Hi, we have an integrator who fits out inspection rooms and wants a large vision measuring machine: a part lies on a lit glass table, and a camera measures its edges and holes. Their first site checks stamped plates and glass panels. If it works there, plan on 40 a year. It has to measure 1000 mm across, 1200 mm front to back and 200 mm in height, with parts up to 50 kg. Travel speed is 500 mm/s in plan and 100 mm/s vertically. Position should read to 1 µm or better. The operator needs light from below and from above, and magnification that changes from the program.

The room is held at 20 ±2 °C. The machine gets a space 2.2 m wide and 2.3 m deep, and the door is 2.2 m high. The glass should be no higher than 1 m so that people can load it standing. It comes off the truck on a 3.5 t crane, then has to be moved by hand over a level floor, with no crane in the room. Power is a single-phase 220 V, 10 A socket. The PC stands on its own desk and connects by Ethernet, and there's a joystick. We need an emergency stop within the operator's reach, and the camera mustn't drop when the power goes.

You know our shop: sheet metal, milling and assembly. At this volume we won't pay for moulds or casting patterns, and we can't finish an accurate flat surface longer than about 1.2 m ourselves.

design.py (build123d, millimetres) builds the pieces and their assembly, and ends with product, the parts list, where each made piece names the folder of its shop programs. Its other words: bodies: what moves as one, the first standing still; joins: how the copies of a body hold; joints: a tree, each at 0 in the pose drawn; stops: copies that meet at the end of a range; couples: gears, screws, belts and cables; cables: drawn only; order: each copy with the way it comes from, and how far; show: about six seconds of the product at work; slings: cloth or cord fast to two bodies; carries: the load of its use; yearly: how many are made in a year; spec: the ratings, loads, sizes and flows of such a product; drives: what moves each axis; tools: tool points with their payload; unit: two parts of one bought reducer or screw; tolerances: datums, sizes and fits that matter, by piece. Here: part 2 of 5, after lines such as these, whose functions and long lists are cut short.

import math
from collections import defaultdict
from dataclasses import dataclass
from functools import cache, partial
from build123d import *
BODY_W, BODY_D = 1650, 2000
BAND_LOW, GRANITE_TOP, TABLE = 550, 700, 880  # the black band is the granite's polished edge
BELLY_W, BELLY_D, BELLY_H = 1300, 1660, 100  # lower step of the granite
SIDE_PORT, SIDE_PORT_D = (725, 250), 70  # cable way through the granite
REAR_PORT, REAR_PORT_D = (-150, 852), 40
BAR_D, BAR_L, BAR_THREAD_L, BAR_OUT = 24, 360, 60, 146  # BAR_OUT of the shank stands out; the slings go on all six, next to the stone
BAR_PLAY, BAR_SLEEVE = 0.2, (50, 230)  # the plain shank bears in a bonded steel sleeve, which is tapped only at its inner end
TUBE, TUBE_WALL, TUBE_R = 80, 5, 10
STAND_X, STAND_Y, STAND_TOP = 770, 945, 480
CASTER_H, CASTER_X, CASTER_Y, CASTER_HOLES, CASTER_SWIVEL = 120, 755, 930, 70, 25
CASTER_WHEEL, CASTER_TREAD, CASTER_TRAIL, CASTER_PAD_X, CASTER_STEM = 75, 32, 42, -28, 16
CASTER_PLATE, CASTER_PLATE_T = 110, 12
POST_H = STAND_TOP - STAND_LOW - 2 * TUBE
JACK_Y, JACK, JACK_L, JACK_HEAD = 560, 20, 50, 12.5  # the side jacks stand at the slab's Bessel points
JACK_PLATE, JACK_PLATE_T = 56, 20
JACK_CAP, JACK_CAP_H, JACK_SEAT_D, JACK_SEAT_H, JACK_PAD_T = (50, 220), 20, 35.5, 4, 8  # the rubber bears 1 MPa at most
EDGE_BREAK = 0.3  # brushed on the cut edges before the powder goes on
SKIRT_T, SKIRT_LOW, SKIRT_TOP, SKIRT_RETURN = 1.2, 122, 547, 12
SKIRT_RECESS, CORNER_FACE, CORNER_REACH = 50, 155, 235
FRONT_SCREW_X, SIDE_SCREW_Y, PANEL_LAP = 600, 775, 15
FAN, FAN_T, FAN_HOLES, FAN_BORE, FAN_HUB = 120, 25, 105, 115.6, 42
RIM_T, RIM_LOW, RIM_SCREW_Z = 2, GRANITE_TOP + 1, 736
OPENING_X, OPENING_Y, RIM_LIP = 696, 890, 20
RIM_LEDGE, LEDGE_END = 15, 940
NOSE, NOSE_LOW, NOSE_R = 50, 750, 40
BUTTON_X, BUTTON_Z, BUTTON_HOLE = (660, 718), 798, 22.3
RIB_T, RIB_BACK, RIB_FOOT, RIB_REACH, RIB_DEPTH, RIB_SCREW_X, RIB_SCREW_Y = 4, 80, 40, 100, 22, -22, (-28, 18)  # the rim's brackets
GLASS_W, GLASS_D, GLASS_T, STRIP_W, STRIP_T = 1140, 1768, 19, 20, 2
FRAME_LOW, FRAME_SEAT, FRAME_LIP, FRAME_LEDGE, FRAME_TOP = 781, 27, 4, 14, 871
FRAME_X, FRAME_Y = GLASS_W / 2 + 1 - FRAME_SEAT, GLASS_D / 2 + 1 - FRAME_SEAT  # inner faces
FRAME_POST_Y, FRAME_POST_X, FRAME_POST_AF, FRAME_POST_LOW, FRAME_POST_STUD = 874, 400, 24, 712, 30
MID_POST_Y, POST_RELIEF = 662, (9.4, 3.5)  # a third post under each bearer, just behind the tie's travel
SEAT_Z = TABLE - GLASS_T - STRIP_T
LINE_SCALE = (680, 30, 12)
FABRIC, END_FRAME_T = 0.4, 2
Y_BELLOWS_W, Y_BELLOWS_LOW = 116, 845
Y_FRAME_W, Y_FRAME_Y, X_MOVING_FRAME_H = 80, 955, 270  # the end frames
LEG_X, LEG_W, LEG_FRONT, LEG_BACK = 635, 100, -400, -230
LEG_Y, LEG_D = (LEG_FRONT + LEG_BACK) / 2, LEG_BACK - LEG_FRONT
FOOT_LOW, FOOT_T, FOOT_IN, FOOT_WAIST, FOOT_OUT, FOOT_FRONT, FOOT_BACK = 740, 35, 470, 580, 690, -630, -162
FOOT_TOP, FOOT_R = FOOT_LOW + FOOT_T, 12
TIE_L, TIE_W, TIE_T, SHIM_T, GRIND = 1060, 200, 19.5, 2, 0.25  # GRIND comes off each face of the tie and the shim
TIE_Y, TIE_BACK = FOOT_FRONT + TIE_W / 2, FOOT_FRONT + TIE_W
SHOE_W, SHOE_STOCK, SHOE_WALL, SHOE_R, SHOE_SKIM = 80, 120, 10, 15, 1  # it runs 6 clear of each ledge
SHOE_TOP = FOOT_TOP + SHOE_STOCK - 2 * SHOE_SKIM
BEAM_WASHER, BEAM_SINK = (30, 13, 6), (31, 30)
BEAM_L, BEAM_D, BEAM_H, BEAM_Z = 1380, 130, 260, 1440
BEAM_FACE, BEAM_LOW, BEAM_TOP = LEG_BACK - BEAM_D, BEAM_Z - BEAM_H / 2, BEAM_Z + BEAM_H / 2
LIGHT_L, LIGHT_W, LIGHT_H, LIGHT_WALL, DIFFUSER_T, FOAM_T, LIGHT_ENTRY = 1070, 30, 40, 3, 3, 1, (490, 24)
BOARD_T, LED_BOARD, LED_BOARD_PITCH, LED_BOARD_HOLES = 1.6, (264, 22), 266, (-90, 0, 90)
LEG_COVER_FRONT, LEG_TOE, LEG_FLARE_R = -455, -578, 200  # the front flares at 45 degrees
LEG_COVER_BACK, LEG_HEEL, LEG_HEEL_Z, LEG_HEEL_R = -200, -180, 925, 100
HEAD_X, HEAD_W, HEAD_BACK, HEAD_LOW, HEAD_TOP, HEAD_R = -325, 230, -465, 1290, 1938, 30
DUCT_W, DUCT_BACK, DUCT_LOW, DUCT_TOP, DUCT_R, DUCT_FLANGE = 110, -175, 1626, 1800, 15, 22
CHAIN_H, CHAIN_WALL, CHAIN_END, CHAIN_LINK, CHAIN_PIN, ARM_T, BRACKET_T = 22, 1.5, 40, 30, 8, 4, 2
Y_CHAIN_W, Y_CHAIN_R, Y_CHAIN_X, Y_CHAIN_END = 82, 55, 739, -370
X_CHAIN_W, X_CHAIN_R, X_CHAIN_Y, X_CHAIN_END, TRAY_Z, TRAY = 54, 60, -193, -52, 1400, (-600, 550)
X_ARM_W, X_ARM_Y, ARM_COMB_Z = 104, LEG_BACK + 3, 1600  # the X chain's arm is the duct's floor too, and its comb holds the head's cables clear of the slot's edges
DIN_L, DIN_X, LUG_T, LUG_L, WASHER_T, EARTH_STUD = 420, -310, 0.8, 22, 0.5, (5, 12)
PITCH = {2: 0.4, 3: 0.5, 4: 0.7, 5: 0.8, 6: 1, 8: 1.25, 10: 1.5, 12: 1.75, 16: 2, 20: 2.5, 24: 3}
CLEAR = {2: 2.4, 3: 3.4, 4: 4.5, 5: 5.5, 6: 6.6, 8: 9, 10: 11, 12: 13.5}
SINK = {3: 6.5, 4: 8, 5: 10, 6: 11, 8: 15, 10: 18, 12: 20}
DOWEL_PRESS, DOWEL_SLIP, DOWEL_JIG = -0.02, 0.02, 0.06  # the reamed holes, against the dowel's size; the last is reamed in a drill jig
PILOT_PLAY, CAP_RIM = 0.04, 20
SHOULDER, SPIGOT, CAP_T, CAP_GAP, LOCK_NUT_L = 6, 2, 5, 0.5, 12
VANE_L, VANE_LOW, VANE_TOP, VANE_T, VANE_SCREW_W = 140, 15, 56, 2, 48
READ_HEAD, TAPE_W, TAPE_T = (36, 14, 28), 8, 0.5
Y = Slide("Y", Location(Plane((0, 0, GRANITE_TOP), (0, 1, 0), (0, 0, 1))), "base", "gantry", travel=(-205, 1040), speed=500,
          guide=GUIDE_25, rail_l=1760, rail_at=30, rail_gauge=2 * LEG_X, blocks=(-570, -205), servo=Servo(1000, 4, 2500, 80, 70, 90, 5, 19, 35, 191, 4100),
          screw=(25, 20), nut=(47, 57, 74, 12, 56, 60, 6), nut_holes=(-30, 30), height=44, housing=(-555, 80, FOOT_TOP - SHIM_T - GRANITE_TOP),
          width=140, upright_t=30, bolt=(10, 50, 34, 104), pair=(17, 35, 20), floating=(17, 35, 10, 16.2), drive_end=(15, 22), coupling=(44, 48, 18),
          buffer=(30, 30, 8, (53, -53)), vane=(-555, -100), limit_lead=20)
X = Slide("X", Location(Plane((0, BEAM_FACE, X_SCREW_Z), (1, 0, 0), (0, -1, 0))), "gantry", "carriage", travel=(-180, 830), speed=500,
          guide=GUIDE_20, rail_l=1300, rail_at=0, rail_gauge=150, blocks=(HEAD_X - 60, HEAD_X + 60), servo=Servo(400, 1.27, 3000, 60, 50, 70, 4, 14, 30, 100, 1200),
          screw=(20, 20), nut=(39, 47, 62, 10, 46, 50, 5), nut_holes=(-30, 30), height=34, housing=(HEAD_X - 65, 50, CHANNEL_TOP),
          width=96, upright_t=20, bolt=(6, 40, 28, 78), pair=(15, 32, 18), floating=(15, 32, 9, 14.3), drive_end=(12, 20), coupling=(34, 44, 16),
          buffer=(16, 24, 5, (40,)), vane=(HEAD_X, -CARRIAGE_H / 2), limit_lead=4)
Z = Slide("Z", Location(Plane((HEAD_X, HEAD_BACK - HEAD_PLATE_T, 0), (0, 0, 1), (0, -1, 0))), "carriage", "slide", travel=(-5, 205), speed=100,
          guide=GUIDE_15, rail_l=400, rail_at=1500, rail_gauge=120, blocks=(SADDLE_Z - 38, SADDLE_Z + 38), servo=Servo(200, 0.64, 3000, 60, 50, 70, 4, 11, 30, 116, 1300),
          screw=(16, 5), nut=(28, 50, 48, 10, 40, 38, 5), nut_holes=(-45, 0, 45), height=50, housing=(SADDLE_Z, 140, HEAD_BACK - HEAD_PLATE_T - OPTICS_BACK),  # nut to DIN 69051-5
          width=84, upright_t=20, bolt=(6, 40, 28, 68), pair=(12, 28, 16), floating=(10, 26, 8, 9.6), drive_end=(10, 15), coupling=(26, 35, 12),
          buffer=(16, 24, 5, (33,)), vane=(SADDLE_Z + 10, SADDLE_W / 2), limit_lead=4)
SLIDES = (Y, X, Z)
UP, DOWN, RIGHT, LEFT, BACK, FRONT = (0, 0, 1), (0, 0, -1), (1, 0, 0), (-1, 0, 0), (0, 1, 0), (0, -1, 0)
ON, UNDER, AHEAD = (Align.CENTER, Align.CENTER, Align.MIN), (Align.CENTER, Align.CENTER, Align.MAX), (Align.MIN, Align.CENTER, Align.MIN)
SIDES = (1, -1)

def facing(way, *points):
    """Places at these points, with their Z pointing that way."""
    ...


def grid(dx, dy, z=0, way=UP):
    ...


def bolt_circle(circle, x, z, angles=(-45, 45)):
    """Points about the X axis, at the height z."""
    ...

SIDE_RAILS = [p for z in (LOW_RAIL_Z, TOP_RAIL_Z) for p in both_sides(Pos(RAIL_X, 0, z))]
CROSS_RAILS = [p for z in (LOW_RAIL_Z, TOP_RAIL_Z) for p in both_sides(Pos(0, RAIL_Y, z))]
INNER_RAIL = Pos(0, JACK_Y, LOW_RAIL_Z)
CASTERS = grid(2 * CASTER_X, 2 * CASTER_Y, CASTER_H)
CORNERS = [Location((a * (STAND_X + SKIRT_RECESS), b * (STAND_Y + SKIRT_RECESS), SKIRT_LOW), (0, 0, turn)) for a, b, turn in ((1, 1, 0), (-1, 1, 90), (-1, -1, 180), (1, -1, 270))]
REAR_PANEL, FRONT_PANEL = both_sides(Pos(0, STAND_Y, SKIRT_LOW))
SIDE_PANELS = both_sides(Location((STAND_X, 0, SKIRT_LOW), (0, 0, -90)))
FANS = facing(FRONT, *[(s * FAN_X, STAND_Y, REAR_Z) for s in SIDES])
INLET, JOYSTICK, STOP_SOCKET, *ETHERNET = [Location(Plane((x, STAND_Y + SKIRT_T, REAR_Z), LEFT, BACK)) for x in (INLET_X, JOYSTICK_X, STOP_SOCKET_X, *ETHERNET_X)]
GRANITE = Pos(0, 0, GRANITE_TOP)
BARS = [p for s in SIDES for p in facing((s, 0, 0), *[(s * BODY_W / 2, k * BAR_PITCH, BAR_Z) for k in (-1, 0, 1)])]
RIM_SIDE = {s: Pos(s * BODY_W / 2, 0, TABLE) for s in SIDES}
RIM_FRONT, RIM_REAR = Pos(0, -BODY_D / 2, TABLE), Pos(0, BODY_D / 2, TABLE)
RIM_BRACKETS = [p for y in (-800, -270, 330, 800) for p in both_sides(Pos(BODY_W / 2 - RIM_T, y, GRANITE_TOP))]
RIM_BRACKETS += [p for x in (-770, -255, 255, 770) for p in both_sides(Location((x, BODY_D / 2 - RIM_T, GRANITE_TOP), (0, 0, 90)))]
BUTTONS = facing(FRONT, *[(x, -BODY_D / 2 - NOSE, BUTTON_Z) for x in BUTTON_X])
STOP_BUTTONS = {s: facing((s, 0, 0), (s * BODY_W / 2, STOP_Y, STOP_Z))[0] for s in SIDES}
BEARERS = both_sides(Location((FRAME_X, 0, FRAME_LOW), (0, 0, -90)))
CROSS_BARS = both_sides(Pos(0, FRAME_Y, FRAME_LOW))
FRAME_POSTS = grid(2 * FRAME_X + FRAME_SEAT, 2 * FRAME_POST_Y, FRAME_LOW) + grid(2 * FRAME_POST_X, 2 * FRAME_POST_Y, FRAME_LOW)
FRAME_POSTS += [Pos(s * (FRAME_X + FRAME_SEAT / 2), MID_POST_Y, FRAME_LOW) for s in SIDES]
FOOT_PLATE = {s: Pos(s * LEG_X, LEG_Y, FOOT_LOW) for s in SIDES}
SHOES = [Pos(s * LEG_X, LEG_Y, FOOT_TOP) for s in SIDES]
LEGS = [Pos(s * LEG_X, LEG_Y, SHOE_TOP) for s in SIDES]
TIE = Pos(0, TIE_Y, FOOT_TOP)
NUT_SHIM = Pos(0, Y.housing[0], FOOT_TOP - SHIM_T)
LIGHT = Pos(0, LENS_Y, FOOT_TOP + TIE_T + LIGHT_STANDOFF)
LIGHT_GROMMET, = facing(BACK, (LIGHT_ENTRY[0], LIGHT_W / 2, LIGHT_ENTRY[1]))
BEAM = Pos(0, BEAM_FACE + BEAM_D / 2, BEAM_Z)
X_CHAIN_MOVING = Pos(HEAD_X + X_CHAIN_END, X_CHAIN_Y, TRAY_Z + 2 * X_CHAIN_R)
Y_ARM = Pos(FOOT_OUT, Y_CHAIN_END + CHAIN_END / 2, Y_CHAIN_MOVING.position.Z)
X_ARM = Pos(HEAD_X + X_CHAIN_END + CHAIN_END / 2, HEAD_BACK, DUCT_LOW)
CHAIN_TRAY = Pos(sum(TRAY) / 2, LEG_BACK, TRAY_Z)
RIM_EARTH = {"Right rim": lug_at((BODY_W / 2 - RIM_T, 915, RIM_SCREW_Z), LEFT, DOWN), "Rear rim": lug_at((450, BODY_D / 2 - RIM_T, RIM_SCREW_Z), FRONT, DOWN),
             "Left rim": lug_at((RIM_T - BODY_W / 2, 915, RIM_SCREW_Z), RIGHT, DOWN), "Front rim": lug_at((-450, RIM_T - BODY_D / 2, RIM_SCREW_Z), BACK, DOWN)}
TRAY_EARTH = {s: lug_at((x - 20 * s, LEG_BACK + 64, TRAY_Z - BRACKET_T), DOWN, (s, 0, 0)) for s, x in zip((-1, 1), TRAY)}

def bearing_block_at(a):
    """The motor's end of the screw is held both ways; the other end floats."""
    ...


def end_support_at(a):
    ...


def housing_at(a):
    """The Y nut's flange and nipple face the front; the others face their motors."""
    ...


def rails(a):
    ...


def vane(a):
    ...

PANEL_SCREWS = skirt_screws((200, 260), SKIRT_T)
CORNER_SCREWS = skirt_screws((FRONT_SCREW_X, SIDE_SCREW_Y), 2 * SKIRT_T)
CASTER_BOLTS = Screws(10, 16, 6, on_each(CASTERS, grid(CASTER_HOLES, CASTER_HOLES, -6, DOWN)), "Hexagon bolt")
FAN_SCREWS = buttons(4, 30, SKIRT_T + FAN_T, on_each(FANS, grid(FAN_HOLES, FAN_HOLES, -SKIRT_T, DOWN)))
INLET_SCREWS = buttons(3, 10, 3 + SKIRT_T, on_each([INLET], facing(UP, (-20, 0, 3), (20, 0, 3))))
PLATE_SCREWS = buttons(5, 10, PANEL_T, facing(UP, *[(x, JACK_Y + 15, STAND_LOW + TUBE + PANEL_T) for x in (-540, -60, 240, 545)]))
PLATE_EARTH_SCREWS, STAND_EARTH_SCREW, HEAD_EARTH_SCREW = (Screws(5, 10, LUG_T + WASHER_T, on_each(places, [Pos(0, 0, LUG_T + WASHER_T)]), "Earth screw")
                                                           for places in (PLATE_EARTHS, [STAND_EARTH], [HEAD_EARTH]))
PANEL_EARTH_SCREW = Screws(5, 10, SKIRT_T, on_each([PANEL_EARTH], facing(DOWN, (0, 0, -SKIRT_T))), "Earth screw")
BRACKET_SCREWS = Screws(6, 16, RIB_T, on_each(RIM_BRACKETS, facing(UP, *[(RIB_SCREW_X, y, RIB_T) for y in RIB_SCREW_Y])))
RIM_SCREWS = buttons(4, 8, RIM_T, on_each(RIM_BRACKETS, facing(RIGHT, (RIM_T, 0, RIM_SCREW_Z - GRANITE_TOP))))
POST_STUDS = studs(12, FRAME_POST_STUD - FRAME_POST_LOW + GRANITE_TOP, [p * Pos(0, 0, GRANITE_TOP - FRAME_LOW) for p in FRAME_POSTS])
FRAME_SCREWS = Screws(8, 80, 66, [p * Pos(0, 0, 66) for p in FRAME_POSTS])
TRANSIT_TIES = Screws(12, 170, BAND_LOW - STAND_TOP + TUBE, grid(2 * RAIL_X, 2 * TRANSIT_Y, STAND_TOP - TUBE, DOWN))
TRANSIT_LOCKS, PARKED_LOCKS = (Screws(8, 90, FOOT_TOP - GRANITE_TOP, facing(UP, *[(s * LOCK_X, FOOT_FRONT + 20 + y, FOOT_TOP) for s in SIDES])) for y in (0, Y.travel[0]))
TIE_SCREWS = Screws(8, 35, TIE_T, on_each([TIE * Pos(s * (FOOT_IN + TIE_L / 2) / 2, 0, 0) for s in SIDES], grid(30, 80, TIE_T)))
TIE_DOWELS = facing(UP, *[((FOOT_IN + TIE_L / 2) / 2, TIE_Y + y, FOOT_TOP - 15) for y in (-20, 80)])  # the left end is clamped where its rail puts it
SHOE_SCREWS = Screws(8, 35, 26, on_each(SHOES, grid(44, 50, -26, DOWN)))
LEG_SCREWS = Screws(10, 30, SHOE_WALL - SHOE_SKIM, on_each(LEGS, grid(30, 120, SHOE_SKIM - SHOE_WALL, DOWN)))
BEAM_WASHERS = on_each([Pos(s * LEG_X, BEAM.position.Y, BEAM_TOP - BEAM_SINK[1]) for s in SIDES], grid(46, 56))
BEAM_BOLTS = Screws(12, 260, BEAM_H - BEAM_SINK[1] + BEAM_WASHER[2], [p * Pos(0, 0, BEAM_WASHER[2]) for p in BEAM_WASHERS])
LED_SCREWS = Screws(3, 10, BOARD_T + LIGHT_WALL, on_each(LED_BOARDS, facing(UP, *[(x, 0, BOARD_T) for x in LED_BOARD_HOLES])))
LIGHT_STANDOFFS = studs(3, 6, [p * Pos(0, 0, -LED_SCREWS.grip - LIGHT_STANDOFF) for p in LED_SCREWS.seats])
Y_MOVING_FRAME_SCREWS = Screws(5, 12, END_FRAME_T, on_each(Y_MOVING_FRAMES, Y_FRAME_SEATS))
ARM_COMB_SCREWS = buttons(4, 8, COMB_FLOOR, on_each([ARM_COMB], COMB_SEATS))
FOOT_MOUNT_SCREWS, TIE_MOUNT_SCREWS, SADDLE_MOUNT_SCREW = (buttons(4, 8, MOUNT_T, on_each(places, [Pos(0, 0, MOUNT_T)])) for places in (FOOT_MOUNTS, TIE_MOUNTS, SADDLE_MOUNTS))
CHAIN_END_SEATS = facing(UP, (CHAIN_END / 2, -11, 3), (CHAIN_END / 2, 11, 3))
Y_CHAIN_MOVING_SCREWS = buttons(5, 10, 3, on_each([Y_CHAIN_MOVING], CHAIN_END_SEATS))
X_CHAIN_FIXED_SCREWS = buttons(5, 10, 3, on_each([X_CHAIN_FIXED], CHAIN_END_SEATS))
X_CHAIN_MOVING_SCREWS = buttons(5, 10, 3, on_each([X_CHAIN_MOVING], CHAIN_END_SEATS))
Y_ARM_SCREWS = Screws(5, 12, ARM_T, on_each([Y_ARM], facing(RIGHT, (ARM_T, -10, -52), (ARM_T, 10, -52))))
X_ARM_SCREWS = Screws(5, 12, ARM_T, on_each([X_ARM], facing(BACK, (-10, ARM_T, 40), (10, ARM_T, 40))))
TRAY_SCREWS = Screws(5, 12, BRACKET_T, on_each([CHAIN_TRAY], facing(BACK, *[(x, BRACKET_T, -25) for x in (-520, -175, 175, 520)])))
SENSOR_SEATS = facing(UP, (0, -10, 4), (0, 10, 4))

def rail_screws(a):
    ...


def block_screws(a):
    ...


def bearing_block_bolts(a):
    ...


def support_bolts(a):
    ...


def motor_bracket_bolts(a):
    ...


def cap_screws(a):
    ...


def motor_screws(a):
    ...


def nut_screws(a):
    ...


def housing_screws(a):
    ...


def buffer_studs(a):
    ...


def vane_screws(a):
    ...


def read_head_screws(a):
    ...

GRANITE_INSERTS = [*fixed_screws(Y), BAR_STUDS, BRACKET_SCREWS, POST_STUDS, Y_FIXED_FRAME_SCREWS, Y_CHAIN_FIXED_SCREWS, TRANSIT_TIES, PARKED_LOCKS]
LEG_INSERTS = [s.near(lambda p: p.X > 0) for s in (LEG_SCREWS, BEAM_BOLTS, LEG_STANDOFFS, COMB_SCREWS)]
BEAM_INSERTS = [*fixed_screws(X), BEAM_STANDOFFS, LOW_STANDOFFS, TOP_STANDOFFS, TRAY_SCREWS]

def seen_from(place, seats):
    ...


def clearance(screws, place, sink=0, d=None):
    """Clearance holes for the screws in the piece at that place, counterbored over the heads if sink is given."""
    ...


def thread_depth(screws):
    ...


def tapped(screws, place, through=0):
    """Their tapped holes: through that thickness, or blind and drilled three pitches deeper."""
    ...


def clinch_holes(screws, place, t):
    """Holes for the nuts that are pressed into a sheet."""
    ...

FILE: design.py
def stud_holes(lugs, place, t):
    """Holes for the earth studs that are pressed into a sheet."""
    with Locations(*seen_from(place, lugs)):
        Cylinder(EARTH_STUD[0] / 2, t, align=UNDER, mode=Mode.SUBTRACT)


def inserts(sets, place):
    """The threaded holes of a bought piece."""
    for screws in sets:
        tapped(screws, place, thread_depth(screws))


def thread(male, d, start, end, pitch=None):
    return {"male": male, "d": d, "pitch": pitch or PITCH[d], "from": [round(v, 3) for v in start], "to": [round(v, 3) for v in end]}


def insert_threads(sets, place):
    return [thread(False, s.size, (p * Pos(0, 0, -s.grip)).position, (p * Pos(0, 0, -s.grip - thread_depth(s))).position) for s in sets for p in seen_from(place, s.seats)]


def block(xs, ys, zs, mode=Mode.ADD):
    """A box between these faces."""
    with Locations((sum(xs) / 2, sum(ys) / 2, sum(zs) / 2)):
        Box(*(abs(b - a) for a, b in (xs, ys, zs)), mode=mode)


def along_x(d, start, end, y=0, z=0, mode=Mode.ADD):
    """A cylinder that lies along X."""
    with Locations(((start + end) / 2, y, z)):
        Cylinder(d / 2, abs(end - start), rotation=(0, 90, 0), mode=mode)


def along_z(d, start, end, mode=Mode.ADD):
    with Locations((0, 0, (start + end) / 2)):
        Cylinder(d / 2, abs(end - start), mode=mode)


def bore(d, mouth, end, z, lead=0.5):
    """A seat along X, with a lead-in at its mouth."""
    along_x(d, mouth, end, z=z, mode=Mode.SUBTRACT)
    with Locations(facing((1 if end > mouth else -1, 0, 0), (mouth, 0, z))):
        Cone(d / 2 + lead, d / 2, lead, align=ON, mode=Mode.SUBTRACT)


def bent(points, radii):
    """The edges of a line through the corners, each rounded by its radius."""
    points = [Vector(p) for p in points]
    edges, last = [], points[0]
    for a, b, c, r in zip(points, points[1:], points[2:], radii):
        before, after = (a - b).normalized(), (c - b).normalized()
        half = math.radians(before.get_angle(after)) / 2
        start, end = b + before * (r / math.tan(half)), b + after * (r / math.tan(half))
        edges.append(Edge.make_line(last, start))
        if r:
            edges.append(Edge.make_three_point_arc(start, b + (before + after).normalized() * (r / math.sin(half) - r), end))
        last = end
    return edges + [Edge.make_line(last, points[-1])]


def outline(points, radii):
    """A flat shape: its first and last corners are sharp, those between take the radii."""
    return Face(Wire(bent(points, radii) + [Edge.make_line(points[-1], points[0])]))


def folded(points, t, radii=None):
    """The section of a folded sheet. One face runs through the corners and the metal lies to its left; radii are inside, one thickness if left out."""
    points = [Vector(p) for p in points]
    radii = radii or [t] * (len(points) - 2)
    lefts = [Vector(0, 0, 1).cross(b - a).normalized() for a, b in zip(points, points[1:])]
    other = [p + (m + n) * (t / (1 + m.dot(n))) for p, m, n in zip(points, lefts[:1] + lefts, lefts + lefts[-1:])]
    turns_left = [m.cross(n).Z > 0 for m, n in zip(lefts, lefts[1:])]
    return Face(Wire(bent(points, [r + t * left for r, left in zip(radii, turns_left)]) + [Edge.make_line(points[-1], other[-1])]
                     + bent(other, [r + t * (not left) for r, left in zip(radii, turns_left)]) + [Edge.make_line(other[0], points[0])]))


def run(face, axis, start, end, mode=Mode.ADD):
    """Extrudes a section along "x" (drawn in y, z), "y" (drawn in x, z) or "z", from start to end."""
    plane, way = {"x": (Plane.YZ.offset(start), RIGHT), "y": (Plane.XZ.offset(-start), BACK), "z": (Plane.XY.offset(start), UP)}[axis]
    extrude(plane * face, amount=end - start, dir=way, mode=mode)


def break_edges(sheet, size):
    """Chamfers the cut edges on both skins of a sheet, but for the round holes, which heads and fittings cover. Size 0 leaves it as it comes off the brake."""
    if not size:
        return
    meeting = defaultdict(list)
    for face in sheet.faces():
        for edge in face.edges():
            meeting[edge].append(face)
    smooth = {edge for edge, pair in meeting.items() if pair[0].normal_at(edge @ 0.5).get_angle(pair[-1].normal_at(edge @ 0.5)) < 1}
    skins = [face for face in sheet.faces() if face.area > RIM_T * face.outer_wire().length and face.geom_type == GeomType.PLANE]  # the wide flats
    for face in skins:  # and what runs on from them round the bends
        skins += [other for edge in face.edges() if edge in smooth for other in meeting[edge] if other not in skins]
    chamfer([edge for face in skins for edge in face.edges() if edge not in smooth and not edge.is_closed], size)


def tube_section(w, h, wall, r):
    with BuildSketch() as section:
        RectangleRounded(w, h, r)
        RectangleRounded(w - 2 * wall, h - 2 * wall, r - wall, mode=Mode.SUBTRACT)
    return section.face()


def hexagon(across_flats):
    with BuildSketch() as section:
        RegularPolygon(across_flats / 2, 6, major_radius=False)
    return section.face()


def nipple(at):
    """A grease nipple that comes with a block or a nut."""
    with Locations(at):
        along_z(7, 0, 3)
        along_z(4, 3, 6)
        with Locations((0, 0, 7)):
            Sphere(3.25)


def rounded(w, h, r):
    with BuildSketch() as section:
        RectangleRounded(w, h, r)
    return section.face()


# ---------------------------------------------------------------- stand


@cache
def make_side_rail():
    with BuildPart() as rail:
        run(tube_section(TUBE, TUBE, TUBE_WALL, TUBE_R), "y", -STAND_Y, STAND_Y)
        for screws in (PANEL_SCREWS, CORNER_SCREWS):
            tapped(screws, SIDE_RAILS[0], TUBE_WALL)
        with Locations((0, -JACK_Y, TUBE / 2), (0, JACK_Y, TUBE / 2)):  # clears a jack, or vents a post
            Hole((JACK + 1) / 2, TUBE_WALL)
        clearance(TRANSIT_TIES, SIDE_RAILS[2])
    return rail.part


@cache
def make_cross_rail():
    with BuildPart() as rail:
        run(tube_section(TUBE, TUBE, TUBE_WALL, TUBE_R), "x", TUBE - STAND_X, STAND_X - TUBE)
        for screws in (PANEL_SCREWS, CORNER_SCREWS, STAND_EARTH_SCREW):
            tapped(screws, CROSS_RAILS[0], TUBE_WALL)
        with Locations((0, 0, TUBE / 2)):
            Hole((JACK + 1) / 2, TUBE_WALL)
    return rail.part


@cache
def make_inner_rail():
    with BuildPart() as rail:
        run(tube_section(TUBE, TUBE, TUBE_WALL, TUBE_R), "x", TUBE - STAND_X, STAND_X - TUBE)
        for end in (0, -1):
            chamfer(rail.edges().group_by(Axis.X)[end], EDGE_BREAK)
        tapped(PLATE_SCREWS, INNER_RAIL, TUBE_WALL)
    return rail.part


@cache
def make_stand_post():
    with BuildPart() as post:
        run(tube_section(TUBE, TUBE, TUBE_WALL, TUBE_R), "z", 0, POST_H)
        with Locations(facing(BACK, (0, TUBE / 2, POST_H / 2))):  # vent for welding
            Hole(3.3, TUBE_WALL)
    return post.part


@cache
def make_caster_plate():
    with BuildPart() as plate:
        run(rounded(CASTER_PLATE, CASTER_PLATE, 8), "z", 0, CASTER_PLATE_T)
        tapped(CASTER_BOLTS, CASTERS[0], CASTER_PLATE_T)
    return plate.part


@cache
def make_jack_plate():
    with BuildPart() as plate:
        run(rounded(JACK_PLATE, JACK_PLATE, 8), "z", 0, JACK_PLATE_T)
        Hole(JACK / 2)
    return plate.part


@cache
def make_jack_cap():
    with BuildPart() as cap:
        Box(*JACK_CAP, JACK_CAP_H, align=UNDER)
        along_z(JACK_SEAT_D, -JACK_CAP_H, JACK_SEAT_H - JACK_CAP_H, Mode.SUBTRACT)  # takes the bolt's head
    return cap.part


@cache
def make_jack_pad():
    with BuildPart() as pad:
        run(rounded(*JACK_CAP, 3), "z", 0, JACK_PAD_T)
    return pad.part


@cache
def make_caster_top():
    with BuildPart() as top:
        run(rounded(95, 95, 8), "z", -6, 0)
        along_z(62, -14, -6)
        along_z(20, -24, -14)  # king pin
        along_z(30, -28, -24)
        clearance(CASTER_BOLTS, CASTERS[0])
    return top.part


@cache
def make_caster_body():
    with BuildPart() as body:
        along_z(70, -36, -14)
        run(outline([(-52, -34), (30, -34), (62, -62), (58, -98), (20, -98), (5, -92), (-52, -92)], [12, 20, 12, 8, 8]), "y", -27, 27)
        with Locations((CASTER_PAD_X + 6, 0, 0)):
            along_z(66, -92, -34)
        with Locations((CASTER_TRAIL, 0, CASTER_WHEEL / 2 - CASTER_H)):
            Cylinder(CASTER_WHEEL / 2 + 3, CASTER_TREAD + 3, rotation=(90, 0, 0), mode=Mode.SUBTRACT)
            Cylinder(6, 58, rotation=(90, 0, 0))  # axle
        block((-60, 0), (-40, 40), (-66, -46), Mode.SUBTRACT)  # window for the dial
        with Locations((CASTER_PAD_X, 0, 0)):
            along_z(CASTER_STEM + 0.1, -92, -36, Mode.SUBTRACT)
        along_z(20.1, -24, -14, Mode.SUBTRACT)
        along_z(30.1, -28.1, -24, Mode.SUBTRACT)
    return body.part


@cache
def make_caster_wheel():
    with BuildPart() as wheel:
        with Locations((CASTER_TRAIL, 0, CASTER_WHEEL / 2 - CASTER_H)):
            Cylinder(CASTER_WHEEL / 2, CASTER_TREAD, rotation=(90, 0, 0))
            fillet(wheel.edges().filter_by(GeomType.CIRCLE), 4)
            Cylinder(12, CASTER_TREAD + 3, rotation=(90, 0, 0))  # hub
            Cylinder(6, CASTER_TREAD + 3, rotation=(90, 0, 0), mode=Mode.SUBTRACT)
    return wheel.part


@cache
def make_caster_foot():
    with BuildPart() as foot:
        with Locations((CASTER_PAD_X, 0, 0)):
            along_z(60, -CASTER_H, 14 - CASTER_H)
            fillet(foot.edges().group_by(Axis.Z)[-1], 5)
            along_z(CASTER_STEM, 14 - CASTER_H, -44)
    return foot.part


@cache
def make_caster_dial():
    with BuildPart() as dial:
        with Locations((CASTER_PAD_X, 0, -65.9)):
            Cylinder(26, 19.9, align=ON)
            Hole(CASTER_STEM / 2)
            with PolarLocations(27, 12):
                Cylinder(3.5, 19.9, align=ON, mode=Mode.SUBTRACT)
    return dial.part


# ---------------------------------------------------------------- granite and what stands on it


@cache
def make_granite_base():
    with BuildPart() as base:
        Box(BODY_W, BODY_D, GRANITE_TOP - BAND_LOW, align=UNDER)
        chamfer(base.edges().filter_by(Axis.Z), 3)
        with Locations((0, 0, BAND_LOW - GRANITE_TOP)):
            Box(BELLY_W, BELLY_D, BELLY_H, align=UNDER)
        for port, d in ((SIDE_PORT, SIDE_PORT_D), (REAR_PORT, REAR_PORT_D)):
            with Locations(port):
                Hole(d / 2)
        with Locations(*seen_from(GRANITE, BARS)):
            Hole((BAR_D + BAR_PLAY) / 2, BAR_L - BAR_OUT - BAR_THREAD_L)
        inserts(GRANITE_INSERTS, GRANITE)
    return base.part


def glass_bar(length, places):
    """The glass lies on the seat, inside the lip; a bellows slides on the ledge outside it."""
    lip, width = FRAME_SEAT + FRAME_LIP, FRAME_SEAT + FRAME_LIP + FRAME_LEDGE
    with BuildPart() as bar:
        block((-length / 2, length / 2), (0, width), (0, FRAME_TOP - FRAME_LOW))
        block((-length, length), (0, FRAME_SEAT), (SEAT_Z - FRAME_LOW, TABLE), Mode.SUBTRACT)
        block((-length, length), (lip, width), (Y_BELLOWS_LOW - FRAME_LOW, TABLE), Mode.SUBTRACT)
        for place in places:
            clearance(FRAME_SCREWS, place, SEAT_Z - FRAME_LOW - FRAME_SCREWS.grip)
    return bar.part


@cache
def make_glass_bearer():
    """It is drilled for the third post at both ends, and so fits either side."""
    return glass_bar(2 * LEDGE_END, BEARERS)


@cache
def make_glass_cross_bar():
    return glass_bar(2 * FRAME_X - 1, CROSS_BARS[:1])


@cache
def make_glass_post():
    foot = FRAME_POST_LOW - FRAME_LOW
    with BuildPart() as post:
        run(hexagon(FRAME_POST_AF), "z", foot, 0)
        along_z(POST_RELIEF[0], foot - POST_RELIEF[1], foot)
        along_z(POST_STUDS.size, foot - FRAME_POST_STUD, foot - POST_RELIEF[1])
        chamfer(post.edges().group_by(Axis.Z)[0], 1.3)
        tapped(FRAME_SCREWS, FRAME_POSTS[0])
    return post.part


def plain(length, width, thickness):
    with BuildPart() as sheet:
        Box(length, width, thickness, align=ON)
    return sheet.part


@cache
def make_side_strip():
    return plain(2 * FRAME_POST_Y - 30, STRIP_W, STRIP_T)


@cache
def make_end_strip():
    return plain(2 * FRAME_POST_X - 30, STRIP_W, STRIP_T)


@cache
def make_table_glass():
    with BuildPart() as glass:
        Box(GLASS_W, GLASS_D, GLASS_T, align=UNDER)
        chamfer(glass.edges(), 1)
    return glass.part


@cache
def make_line_scale():
    with BuildPart() as scale:
        Box(*LINE_SCALE, align=ON)
        with Locations((0, 0, LINE_SCALE[2])), GridLocations(10, 0, 66, 1):
            Box(0.4, 8, 0.2, align=UNDER, mode=Mode.SUBTRACT)
    return scale.part


# ---------------------------------------------------------------- skirt and rim


@cache
def make_corner_cover(edge_break=EDGE_BREAK):
    step = SKIRT_RECESS - 2 * SKIRT_T
    half = [(-step, -CORNER_REACH), (-step, -CORNER_FACE - step), (0, -CORNER_FACE)]
    with BuildPart() as cover:
        run(folded([*half, (0, 0), *[(y, x) for x, y in half[::-1]]], SKIRT_T, [2] * 5), "z", 0, SKIRT_TOP - SKIRT_LOW)
        clearance(CORNER_SCREWS, CORNERS[0], d=6.6)
        break_edges(cover, edge_break)
    return cover.part


def skirt_panel(half, place, edge_break):
    height = SKIRT_TOP - SKIRT_LOW
    with BuildPart() as panel:
        run(folded([(-SKIRT_RETURN, 0), (SKIRT_T, 0), (SKIRT_T, height), (-SKIRT_RETURN, height)], SKIRT_T), "x", -half - PANEL_LAP, half + PANEL_LAP)
        for screws in (PANEL_SCREWS, CORNER_SCREWS):
            clearance(screws, place, d=6.6)
        break_edges(panel, edge_break)
    return panel.part


@cache
def make_front_panel(edge_break=EDGE_BREAK):
    return skirt_panel(FRONT_SCREW_X, FRONT_PANEL, edge_break)


@cache
def make_side_panel(edge_break=EDGE_BREAK):
    return skirt_panel(SIDE_SCREW_Y, SIDE_PANELS[0], edge_break)


@cache
def make_rear_panel(edge_break=EDGE_BREAK):
    with BuildPart() as panel:
        add(skirt_panel(FRONT_SCREW_X, REAR_PANEL, 0))
        with BuildSketch(*seen_from(REAR_PANEL, FANS)):  # finger guards
            for y in range(-50, 51, 10):
                with Locations((0, y)):
                    SlotOverall(2 * math.floor(math.sqrt((FAN_BORE / 2) ** 2 - y * y)), 6)
        extrude(amount=-SKIRT_T, mode=Mode.SUBTRACT)
        with BuildSketch(*seen_from(REAR_PANEL, [INLET])):  # IEC 60320 C14 inlet with switch and fuse
            RectangleRounded(27.5, 47.5, 2)
        extrude(amount=-SKIRT_T, mode=Mode.SUBTRACT)
        for sockets, d in (([JOYSTICK, STOP_SOCKET], 16.2), (ETHERNET, BUTTON_HOLE)):
            with Locations(*seen_from(REAR_PANEL, sockets)):
                Hole(d / 2, SKIRT_T)
        for screws in (FAN_SCREWS, INLET_SCREWS, PANEL_EARTH_SCREW):
            clearance(screws, REAR_PANEL)
        break_edges(panel, edge_break)
    return panel.part

@cache
def make_rim_bracket():
    """The rib stands on the granite, and its arm reaches over the cable chain to carry the rim's top when someone leans on it."""
    half, bend, top = RIB_BACK / 2, 2 * RIB_T, TABLE - RIM_T - GRANITE_TOP
    rib = [(-bend, 0), (-bend, top), (-RIB_REACH, top), (-RIB_REACH, top - RIB_DEPTH), (-RIB_FOOT, top - RIB_DEPTH), (-RIB_FOOT, 0)]
    with BuildPart() as bracket:
        run(folded([(-RIB_FOOT, 0), (0, 0), (0, top - RIB_T)], RIB_T), "y", -half, half - bend - 1)
        run(folded([(0, 0), (0, half), (-bend - 2, half)], RIB_T), "z", bend + RIB_T, top - RIB_T)
        run(outline(rib, [0, 3, 3, 6]), "y", half - RIB_T, half)
        clearance(BRACKET_SCREWS, RIM_BRACKETS[0])
        tapped(RIM_SCREWS, RIM_BRACKETS[0], RIB_T)
    return bracket.part


NOSE_LINE = [(-NOSE, 0), (-NOSE, NOSE_LOW - TABLE), (0, NOSE_LOW - TABLE), (0, RIM_LOW - TABLE)]


def rim_side(s, edge_break):
    """Its side runs on at both ends and closes the nose and the rear cover; the ledge carries the bellows."""
    inner, ledge, low, half = OPENING_X - BODY_W / 2, Y_BELLOWS_LOW - TABLE, RIM_LOW - TABLE, OPENING_Y - 0.5
    nose = [(y - BODY_D / 2, z) for y, z in NOSE_LINE]
    with BuildPart() as side:
        run(folded([(0, low), (0, 0), (inner, 0), (inner, ledge), (inner - RIM_LEDGE, ledge)], RIM_T), "y", -half, half)
        run(folded([(inner, -3 * RIM_T), (inner, ledge), (inner - RIM_LEDGE, ledge)], RIM_T), "y", -LEDGE_END, LEDGE_END)
        run(outline([(BODY_D / 2, low), (BODY_D / 2, 0), (half + RIM_T, 0), (half + RIM_T, -3 * RIM_T), (-half - RIM_T, -3 * RIM_T), (-half - RIM_T, 0), *nose],
                    [2 * RIM_T, 0, 0, 0, 0, NOSE_R + RIM_T, 2 * RIM_T, RIM_T]), "x", -RIM_T, 0)
        if s < 0:
            mirror(about=Plane.YZ, mode=Mode.REPLACE)
        with Locations(*seen_from(RIM_SIDE[s], [STOP_BUTTONS[s]])):
            Hole(BUTTON_HOLE / 2, RIM_T)
        clearance(RIM_SCREWS, RIM_SIDE[s], d=5.5)
        stud_holes(RIM_EARTH.values(), RIM_SIDE[s], RIM_T)
        break_edges(side, edge_break)
    return side.part


@cache
def make_right_rim(edge_break=EDGE_BREAK):
    return rim_side(1, edge_break)


@cache
def make_left_rim(edge_break=EDGE_BREAK):
    return rim_side(-1, edge_break)


RIM_HALF, LIP_HALF = BODY_W / 2 - RIM_T - 0.3, GLASS_W / 2 - 2


def rim_end(line, radii, edge, place, edge_break):
    """Its lip turns down at the edge of the glass. On both sides of the glass the top stays flat, and the bellows pass under it."""
    relief = edge - math.copysign(3 * RIM_T, edge)
    with BuildPart() as end:
        run(folded(line, RIM_T, radii), "x", -RIM_HALF, RIM_HALF)
        for s in SIDES:
            block((s * LIP_HALF, s * RIM_HALF), (relief, edge), (-RIM_LIP, 0), Mode.SUBTRACT)
            block((s * (LIP_HALF + RIM_T), s * RIM_HALF), (relief, edge), (-RIM_T, 0))
        clearance(RIM_SCREWS, place, d=5.5)
        stud_holes(RIM_EARTH.values(), place, RIM_T)
        with Locations(*seen_from(place, BUTTONS)):
            Hole(BUTTON_HOLE / 2, RIM_T)
        break_edges(end, edge_break)
    return end.part


@cache
def make_front_rim(edge_break=EDGE_BREAK):
    inner = BODY_D / 2 - OPENING_Y
    return rim_end([(inner, -RIM_LIP), (inner, 0), *NOSE_LINE], [RIM_T, NOSE_R, RIM_T, RIM_T], inner, RIM_FRONT, edge_break)


@cache
def make_rear_rim(edge_break=EDGE_BREAK):
    inner = OPENING_Y - BODY_D / 2
    return rim_end([(0, RIM_LOW - TABLE), (0, 0), (inner, 0), (inner, -RIM_LIP)], [RIM_T, RIM_T], inner, RIM_REAR, edge_break)


# ---------------------------------------------------------------- the three slides


def rail_section(g, play):
    w, n, h = g.width / 2 + play, g.waist / 2 + play, g.height
    half = [(w, -play), (w, h * 0.45), (n, h * 0.58), (n, h * 0.68), (w, h * 0.8), (w, h * 0.95 + play), (w - h * 0.05, h + play)]
    return outline(half + [(-x, y) for x, y in half[::-1]], [0] * 12)


@cache
def make_rail(a):
    with BuildPart() as rail:
        run(rail_section(a.guide, 0), "x", -a.rail_l / 2, a.rail_l / 2)
        clearance(rail_screws(a), rails(a)[0], a.guide.sink, a.guide.screw + 1)
    return rail.part


@cache
def make_guide_block(g):
    with BuildPart() as slider:
        block((-g.steel_l / 2, g.steel_l / 2), (-g.block_w / 2, g.block_w / 2), (g.gap, g.top))
        chamfer(slider.edges().filter_by(Axis.X).group_by(Axis.Z)[-1], 0.6)
        block((-g.block_l / 2, g.block_l / 2), (0.7 - g.block_w / 2, g.block_w / 2 - 0.7), (g.gap, g.top - 1.5))  # end caps with wipers
        run(rail_section(g, 0.05), "x", -g.block_l, g.block_l, Mode.SUBTRACT)
        nipple(facing(RIGHT, (g.block_l / 2, 0, (g.height + g.top - 1) / 2)))
        with Locations(grid(*g.holes, g.top)):
            Hole(g.screw / 2, g.thread_depth)
    return slider.part


@cache
def make_ball_screw(a):
    """Its origin is the shoulder at the motor's end."""
    low = a.thread[0] - a.thread[1]
    with BuildPart() as screw:
        along_x(a.screw[0], low, 0)  # the ball thread, at its major diameter
        chamfer(screw.edges().filter_by(GeomType.CIRCLE), 1)
        along_x(a.pair[0], 0, a.journal_l)
        along_x(a.drive_end[0], a.journal_l, a.journal_l + a.drive_end[1])
        d, _, width, groove = a.floating
        along_x(d, low - width, low)
        along_x(groove, low - width - 1.1, low - width)
        along_x(d, low - width - 4, low - width - 1.1)
        ends = screw.edges().filter_by(GeomType.CIRCLE).sort_by(Axis.X)
        chamfer([ends[0], ends[-1]], 0.5)
    return screw.part


@cache
def make_ball_nut(a):
    d, length, flange_d, flange_t, flats, circle, size = a.nut
    with BuildPart() as nut:
        along_x(flange_d, 0, flange_t)
        Box(2 * flange_t, flange_d, flats, mode=Mode.INTERSECT)
        along_x(d, flange_t - length, 0)
        chamfer(nut.edges().group_by(Axis.X)[0], 0.8)
        along_x(a.screw[0] + 0.4, -length, length, mode=Mode.SUBTRACT)
        with Locations(facing(RIGHT, *bolt_circle(circle, flange_t, 0, a.nut_holes))):
            Hole(CLEAR[size] / 2, flange_t)
        nipple(facing(UP, (flange_t / 2, 0, flats / 2)) if a is Z else facing(RIGHT, (flange_t, circle / 2, 0)))
    return nut.part


def ring_split(bore_d, outside):
    return round(bore_d + 0.32 * (outside - bore_d), 1)


def ring_land(outside):
    """Inside this diameter the seals lie below the rings' faces."""
    return round(0.85 * outside)


@cache
def make_inner_ring(bore_d, outside, width):
    with BuildPart() as ring:
        along_z(ring_split(bore_d, outside), 0, width)
        Hole(bore_d / 2)
    return ring.part


@cache
def make_outer_ring(bore_d, outside, width):
    with BuildPart() as ring:
        along_z(outside, 0, width)
        chamfer(ring.edges().filter_by(GeomType.CIRCLE), 0.3)
        Hole(ring_split(bore_d, outside) / 2 + 0.1)
        with Locations((0, 0, 0), (0, 0, width)):
            Cylinder(ring_land(outside) / 2, 0.6, mode=Mode.SUBTRACT)
    return ring.part


@cache
def make_lock_nut(d):
    with BuildPart() as nut:
        along_z(d + 9, 0, LOCK_NUT_L)
        block((-d, d), (-d, d), (LOCK_NUT_L - 5, LOCK_NUT_L), Mode.SUBTRACT)
        run(rounded(d + 6, d + 6, 8), "z", LOCK_NUT_L - 5, LOCK_NUT_L)  # spanner flats
        Hole(d / 2)
    return nut.part


@cache
def make_circlip(groove):
    with BuildPart() as clip:
        with BuildSketch():
            with Locations((0, 0.4)):
                Circle(groove / 2 + 1.6)
            with Locations((-3.2, -groove / 2 - 1), (3.2, -groove / 2 - 1)):
                Circle(1.8)
                Circle(0.75, mode=Mode.SUBTRACT)
            Circle(groove / 2, mode=Mode.SUBTRACT)
            Rectangle(2.8, groove, align=(Align.CENTER, Align.MAX), mode=Mode.SUBTRACT)
        extrude(amount=1)
    return clip.part


@cache
def make_coupling(a):
    d, length, grip = a.coupling
    with BuildPart() as coupling:
        along_x(d, 0, grip)
        along_x(d, length - grip, length)
        chamfer(coupling.edges().filter_by(GeomType.CIRCLE), 0.5)
        along_x(d - 8, grip, length - grip)
        along_x(d, length / 2 - 2, length / 2 + 2)  # spacer between the two disc packs
        along_x(a.drive_end[0], 0, grip + 1, mode=Mode.SUBTRACT)
        along_x(a.servo.shaft, length - grip - 1, length, mode=Mode.SUBTRACT)
        for x in (grip / 2, length - grip / 2):  # each hub has a slit and a screw across it
            block((x - grip / 2, x + grip / 2 - 2) if x < grip else (x - grip / 2 + 2, length), (0, d), (-0.5, 0.5), Mode.SUBTRACT)
            with Locations((x, 0.34 * d, 0.15 * d)):
                Cylinder(0.1 * d, d, align=ON, mode=Mode.SUBTRACT)
    return coupling.part


@cache
def make_servo_case(m):
    half, corner = m.flange / 2, m.circle / 2 * math.sqrt(0.5) - m.screw
    with BuildPart() as case:
        run(rounded(m.flange, m.flange, 4), "x", 0, m.length - 26)
        run(rounded(m.flange - 4, m.flange - 4, 8), "x", m.length - 26, m.length)  # encoder
        for a in SIDES:
            for b in SIDES:
                block((8, m.length), (a * corner, a * half), (b * corner, b * half), Mode.SUBTRACT)
        along_x(m.pilot, -3, 0)
        for x in (40, m.length - 13):  # power and encoder plugs
            block((x - 10, x + 10), (half - 3, half + 12), (-9, 9))
        along_x(m.shaft + 0.1, -3, 30, mode=Mode.SUBTRACT)
        with Locations(facing(RIGHT, *bolt_circle(m.circle, 8, 0))):
            Hole(CLEAR[m.screw] / 2, 8)
    return case.part


@cache
def make_servo_shaft(m):
    with BuildPart() as shaft:
        along_x(m.shaft, -m.shaft_l, 29.9)
        chamfer(shaft.edges().group_by(Axis.X)[0], 0.5)
    return shaft.part


@cache
def make_buffer(d, length, stud):
    with BuildPart() as buffer:
        Cylinder(d / 2, length, align=ON)
        fillet(buffer.edges().group_by(Axis.Z)[-1], 2)
        Cylinder(stud / 2, 10, align=UNDER)
    return buffer.part


def upright(a, start, end, top):
    """The section of a block that stands on the mounting face."""
    half = a.width / 2
    run(outline([(half, 0), (half, top), (-half, top), (-half, 0)], [3, 3]), "x", start, end)


def bearing_block(a):
    outside, top = a.pair[1], a.height + a.pair[1] / 2 + 10.5
    with BuildPart() as housing:
        upright(a, 0, a.block_t, top)
        bore(outside, a.block_t, SHOULDER, a.height)
        along_x(ring_land(outside), 0, SHOULDER, z=a.height, mode=Mode.SUBTRACT)
        tapped(cap_screws(a), bearing_block_at(a))
        clearance(bearing_block_bolts(a), bearing_block_at(a), top)
    return housing.part


def bearing_cap(a):
    """Its spigot presses the outer rings onto the block's shoulder."""
    outside = a.pair[1]
    with BuildPart() as cap:
        along_z(outside + CAP_RIM, 0, CAP_T)
        along_z(outside - 0.1, -SPIGOT - CAP_GAP, 0)
        chamfer(cap.edges().group_by(Axis.Z)[0] + cap.edges().group_by(Axis.Z)[-1], 0.3)
        Hole(ring_land(outside) / 2)
        with PolarLocations((outside + 11) / 2, 4, 45):
            Hole(CLEAR[4] / 2)
    return cap.part


def end_support(a):
    """The outer ring slides in it as the screw warms."""
    top = a.height + a.floating[1] / 2 + 7
    with BuildPart() as support:
        upright(a, 0, a.upright_t, top)
        bore(a.floating[1], 0, a.upright_t, a.height)
        clearance(support_bolts(a), end_support_at(a), top)
    return support.part


def motor_bracket(a):
    top = a.height + a.servo.flange / 2 + 2
    with BuildPart() as bracket:
        upright(a, -a.upright_t, 0, top)
        bore(a.servo.pilot + PILOT_PLAY, 0, -a.upright_t, a.height)
        tapped(motor_screws(a), a.at(a.motor_face), 0 if a is Y else a.upright_t)
        clearance(motor_bracket_bolts(a), a.at(a.motor_face), top)
    return bracket.part


def nut_seat(a, depth):
    """The notch and the bore for a ball nut."""
    (width, sunk), end = a.notch, a.housing[1] / 2
    block((end - sunk, end), (-width / 2, width / 2), (0, a.housing[2]), Mode.SUBTRACT)
    bore(a.nut[0] + PILOT_PLAY, end - sunk, end - sunk - depth, a.height)


def housing_outline(a):
    """The Y housing has a wing that reaches over the limit sensors and carries the read head, beside the screw."""
    top, half, low = a.housing[2], a.width / 2, 6
    wing = -a.vane[1] if a is Y else half
    side = [(half, low), (wing, low + wing - half)] if a is Y else [(half, low)]
    return outline([(-half, top), (-half, low), *side, (wing, top)], [3] * 3)


def nut_housing(a):
    length = a.housing[1]
    with BuildPart() as housing:
        run(housing_outline(a), "x", -length / 2, length / 2)
        nut_seat(a, length - a.notch[1])
        for screws in (nut_screws(a), housing_screws(a), buffer_studs(a), vane_screws(Y)):
            tapped(screws, housing_at(a))
    return housing.part


@cache
def make_nut_shim():
    """It is ground to fit at assembly, so that the tie holds the nut at the bearings' height."""
    with BuildPart() as shim:
        run(rounded(Y.width, Y.housing[1], 3), "z", 0, SHIM_T)
        clearance(housing_screws(Y), NUT_SHIM)
    return shim.part


make_y_bearing_block, make_x_bearing_block, make_z_bearing_block = (cache(partial(bearing_block, a)) for a in SLIDES)
make_y_bearing_cap, make_x_bearing_cap, make_z_bearing_cap = (cache(partial(bearing_cap, a)) for a in SLIDES)
make_y_motor_bracket, make_x_motor_bracket, make_z_motor_bracket = (cache(partial(motor_bracket, a)) for a in SLIDES)
make_y_end_support, make_x_end_support, make_z_end_support = (cache(partial(end_support, a)) for a in SLIDES)
make_y_nut_housing, make_x_nut_housing = (cache(partial(nut_housing, a)) for a in (Y, X))


@cache
def make_read_head_plate():
    """Its lower edge is the vane for the limit sensors; the slots set the read head's gap."""
    with BuildPart() as plate:
        with BuildSketch(Plane.XZ):
            with Locations((0, (VANE_LOW + VANE_TOP) / 2)):
                RectangleRounded(VANE_L, VANE_TOP - VANE_LOW, 2)
            with Locations((-30, VANE_SCREW_W), (30, VANE_SCREW_W)):
                SlotCenterToCenter(2, CLEAR[4], rotation=90, mode=Mode.SUBTRACT)
        extrude(amount=-VANE_T)
        clinch_holes(read_head_screws(X), vane(X), VANE_T)
    return plate.part


@cache
def make_read_head():
    length, width, height = READ_HEAD
    with BuildPart() as head:
        block((-length / 2, length / 2), (VANE_T, VANE_T + width), (TAPE_T + 1, TAPE_T + 1 + height))
        fillet(head.edges().filter_by(Axis.Y).group_by(Axis.Z)[-1], 3)
        clearance(read_head_screws(X), vane(X))
    return head.part


def tape_length(a):
    return a.travel[1] - a.travel[0] + READ_HEAD[0]


@cache
def make_scale_tape(a):
    return plain(tape_length(a), TAPE_W, TAPE_T)


@cache
def make_slot_sensor():
    with BuildPart() as sensor:
        run(rounded(13, 26, 2), "z", 0, 4)
        block((-3.2, 3.2), (-6.5, 6.5), (4, 22))
        block((-4, 4), (-2.5, 2.5), (13, 22), Mode.SUBTRACT)
        with Locations(SENSOR_SEATS):
            Hole(CLEAR[3] / 2)
    return sensor.part


# ---------------------------------------------------------------- gantry


def dowel_holes(dowels, place, d, length):
    with Locations(*seen_from(place, dowels)):
        along_z(d, -3, length + 15, Mode.SUBTRACT)


def foot_corner(s):
    """What is cut away behind the tie, so that the plate passes outside the glass posts."""
    width, length = FOOT_WAIST - FOOT_IN + 2 * FOOT_R, FOOT_BACK - TIE_BACK + 2 * FOOT_R
    return Pos(s * (FOOT_WAIST - width / 2 - LEG_X), TIE_BACK + length / 2 - LEG_Y) * rounded(width, length, FOOT_R)


def foot_plate(s):
    place = FOOT_PLATE[s]
    with BuildPart() as plate:
        block((s * (FOOT_IN - LEG_X), s * (FOOT_OUT - LEG_X)), (FOOT_FRONT - LEG_Y, FOOT_BACK - LEG_Y), (0, FOOT_T))
        run(foot_corner(s), "z", 0, FOOT_T, Mode.SUBTRACT)
        fillet(plate.edges().filter_by(Axis.Z).sort_by_distance((s * (FOOT_WAIST - LEG_X), TIE_BACK - LEG_Y, 0))[2:], 5)  # all but the inside corner
        clearance(block_screws(Y), place, FOOT_T)
        clearance(SHOE_SCREWS, place, FOOT_T)
        clearance(TRANSIT_LOCKS, place)
        for screws in (TIE_SCREWS, Y_MOVING_FRAME_SCREWS, Y_ARM_SCREWS, FOOT_MOUNT_SCREWS):  # the chain's arm, the cable mounts and the dowels meet the right one only
            tapped(screws, place)
        dowel_holes(TIE_DOWELS, place, 8 + DOWEL_PRESS, 30)
    return plate.part


@cache
def make_right_foot_plate():
    return foot_plate(1)


@cache
def make_left_foot_plate():
    return foot_plate(-1)


@cache
def make_tie():
    """Steel, ground on both faces. With the foot plates it outgrows the granite by 11 um a kelvin, which the preloaded blocks take up in a measuring room at 20 +- 2 C."""
    with BuildPart() as tie:
        Box(TIE_L, TIE_W, TIE_T, align=ON)
        clearance(TIE_SCREWS, TIE)
        clearance(housing_screws(Y), TIE)
        tapped(LIGHT_STANDOFFS, TIE)
        tapped(TIE_MOUNT_SCREWS, TIE)
        dowel_holes(TIE_DOWELS, TIE, 8 + DOWEL_JIG, 30)
    return tie.part


@cache
def make_leg_shoe():
    """A length of tube, skimmed flat above and below, that carries the leg up through the bellows' slot."""
    height = SHOE_TOP - FOOT_TOP
    with BuildPart() as shoe:
        run(Pos(0, height / 2) * tube_section(SHOE_W, SHOE_STOCK, SHOE_WALL, SHOE_R), "y", -LEG_D / 2, LEG_D / 2)
        Box(SHOE_W, LEG_D, height, align=ON, mode=Mode.INTERSECT)
        tapped(SHOE_SCREWS, SHOES[0], SHOE_WALL)
        clearance(LEG_SCREWS, SHOES[0])
        with Locations(*[(p.position.X, p.position.Y, SHOE_WALL) for p in seen_from(SHOES[0], LEG_SCREWS.seats)]):  # the leg's screws go in through these
            Hole(SINK[10] / 2, SHOE_WALL)
    return shoe.part


@cache
def make_granite_leg():
    with BuildPart() as leg:
        Box(LEG_W, LEG_D, BEAM_LOW - SHOE_TOP, align=ON)
        chamfer(leg.edges(), 2)
        inserts(LEG_INSERTS, LEGS[0])
    return leg.part


@cache
def make_granite_beam():
    with BuildPart() as beam:
        Box(BEAM_L, BEAM_D, BEAM_H)
        chamfer(beam.edges(), 2)
        clearance(BEAM_BOLTS, BEAM)
        with Locations(*seen_from(BEAM, BEAM_WASHERS)):
            along_z(BEAM_SINK[0], 0, BEAM_SINK[1], Mode.SUBTRACT)
        inserts(BEAM_INSERTS, BEAM)
    return beam.part


@cache
def make_light_channel():
    with BuildPart() as channel:
        Box(LIGHT_L, LIGHT_W, LIGHT_H, align=ON)
        with Locations((0, 0, LIGHT_WALL)):
            Box(LIGHT_L, LIGHT_W - 2 * LIGHT_WALL, LIGHT_H, align=ON, mode=Mode.SUBTRACT)
        clearance(LED_SCREWS, LIGHT)
        with Locations(LIGHT_GROMMET):
            Hole(4.5, LIGHT_WALL)
    return channel.part


@cache
def make_grommet():
    with BuildPart() as grommet:
        along_z(9, -LIGHT_WALL, 0)
        along_z(11, 0, 1.5)
        along_z(11, -LIGHT_WALL - 1, -LIGHT_WALL)
        Hole(2.25)
    return grommet.part


@cache
def make_foam_tape():
    """It lets the acrylic grow on the aluminium."""
    return plain(LIGHT_L, LIGHT_WALL, FOAM_T)


@cache
def make_diffuser():
    return plain(LIGHT_L, LIGHT_W, DIFFUSER_T)


@cache
def make_backlight_board():
    with BuildPart() as board:
        Box(*LED_BOARD, BOARD_T, align=ON)
        with Locations(*[(x, 0) for x in LED_BOARD_HOLES]):
            Hole(1.6)
    return board.part


def chain_loop(a):
    """The lengths of a cable chain's lower and upper run."""
    upper = 15 - a.travel[0] / 2
    return upper + sum(a.travel) / 2, upper


@cache
def make_cable_chain(a, width, radius):
    """Its origin lies under the fixed end; the chain leaves toward -X and comes back above."""
    lower, upper = chain_loop(a)
    with BuildSketch() as side:
        with Locations((-lower, radius + CHAIN_H / 2)):
            Circle(radius + CHAIN_H / 2)
            Circle(radius - CHAIN_H / 2, mode=Mode.SUBTRACT)
            Rectangle(lower, 4 * radius, align=(Align.MIN, Align.CENTER), mode=Mode.SUBTRACT)
        for length, z in ((lower, 0), (upper, 2 * radius)):
            with Locations((-lower, z)):
                Rectangle(length, CHAIN_H, align=Align.MIN)
    starts = [Pos(0, 0, CHAIN_H / 2), Pos(upper - lower, 0, 2 * radius + CHAIN_H / 2)]
    links = [p * Pos(-x, 0, 0) for p, length in zip(starts, (lower, upper)) for x in range(CHAIN_LINK, int(length), CHAIN_LINK)]
    links += [Pos(-lower, 0, radius + CHAIN_H / 2) * Rot(0, turn, 0) * Pos(0, 0, -radius) for turn in range(18, 180, 36)]
    with BuildPart() as chain:
        for s in SIDES:
            run(side.face(), "y", s * width / 2, s * (width / 2 - CHAIN_WALL))
        with Locations(links), Locations(*[(0, 0, s * (CHAIN_H / 2 - 1.1)) for s in SIDES]):  # cross bars
            Box(10, width - CHAIN_WALL, CHAIN_WALL)
        with Locations(starts), Locations((-CHAIN_H / 2, 0, 0)):
            Cylinder(CHAIN_PIN / 2, width, rotation=(90, 0, 0), mode=Mode.SUBTRACT)
    return chain.part


@cache
def make_chain_end(width):
    with BuildPart() as end:
        Box(CHAIN_END, width, CHAIN_H, align=AHEAD)
        block((-CHAIN_H + 2, 0), (CHAIN_WALL - width / 2, width / 2 - CHAIN_WALL), (3, CHAIN_H - 3))  # ears
        with Locations((-CHAIN_H / 2, 0, CHAIN_H / 2)):  # their pins snap into the first link
            Cylinder(CHAIN_PIN / 2, width - 2 * CHAIN_WALL + 1.2, rotation=(90, 0, 0))
        block((-CHAIN_H, CHAIN_END), (3 - width / 2, width / 2 - 3), (3, CHAIN_H), Mode.SUBTRACT)
        with Locations(CHAIN_END_SEATS):
            Hole(CLEAR[5] / 2)
    return end.part


@cache
def make_y_chain_arm():
    with BuildPart() as arm:
        run(folded([(Y_CHAIN_X + Y_CHAIN_W / 2 - FOOT_OUT, 0), (0, 0), (0, -62)], ARM_T), "y", -CHAIN_END / 2, CHAIN_END / 2)
        clearance(Y_ARM_SCREWS, Y_ARM)
        clinch_holes(Y_CHAIN_MOVING_SCREWS, Y_ARM, ARM_T)
    return arm.part


@cache
def make_x_chain_arm():
    """From the head plate over the beam, and down through the slot in its cover. It lies between that cover and the head's cables."""
    drop, shelf = X_ARM_Y - HEAD_BACK, X_CHAIN_MOVING.position.Z - ARM_T - DUCT_LOW
    with BuildPart() as arm:
        run(folded([(0, 55), (0, 0), (drop, 0), (drop, shelf), (X_CHAIN_Y + X_CHAIN_W / 2 - HEAD_BACK, shelf)], ARM_T), "x", -CHAIN_END / 2, X_ARM_W - CHAIN_END / 2)
        clearance(X_ARM_SCREWS, X_ARM)
        clinch_holes(X_CHAIN_MOVING_SCREWS, X_ARM, ARM_T)
        tapped(ARM_COMB_SCREWS, X_ARM, ARM_T)
    return arm.part


@cache
def make_chain_tray():
    half = (TRAY[1] - TRAY[0]) / 2
    with BuildPart() as tray:
        run(folded([(72, 0), (0, 0), (0, -38)], BRACKET_T), "x", -half, half)
        clearance(TRAY_SCREWS, CHAIN_TRAY, d=CLEAR[6])  # wide, for the scatter of the granite's inserts
        clinch_holes(X_CHAIN_FIXED_SCREWS, CHAIN_TRAY, BRACKET_T)
        stud_holes(TRAY_EARTH.values(), CHAIN_TRAY, BRACKET_T)
    return tray.part


# ---------------------------------------------------------------- bellows and the gantry's covers


@cache
def make_bellows(length, width, pleats, depth):
    """It runs along X and its folds stand along Z; each end is a flat fold that is bonded to its frame."""
    step = (length - 2 * FABRIC) / (2 * pleats)
    rise = FABRIC * math.hypot(step, depth) / step
    line = [(FABRIC + k * step, (depth - rise) * (k % 2)) for k in range(2 * pleats + 1)]
    with BuildPart() as bellows:
        run(outline(line + [(x, z + rise) for x, z in line[::-1]], [0] * (4 * pleats)), "y", -width / 2, width / 2)
        for x in (0, length - FABRIC - 0.1):
            block((x, x + FABRIC + 0.1), (-width / 2, width / 2), (0, depth))
    return bellows.part


Y_BELLOWS_L = {"front": Y_FRAME_Y + LEG_TOE, "rear": Y_FRAME_Y - LEG_HEEL}
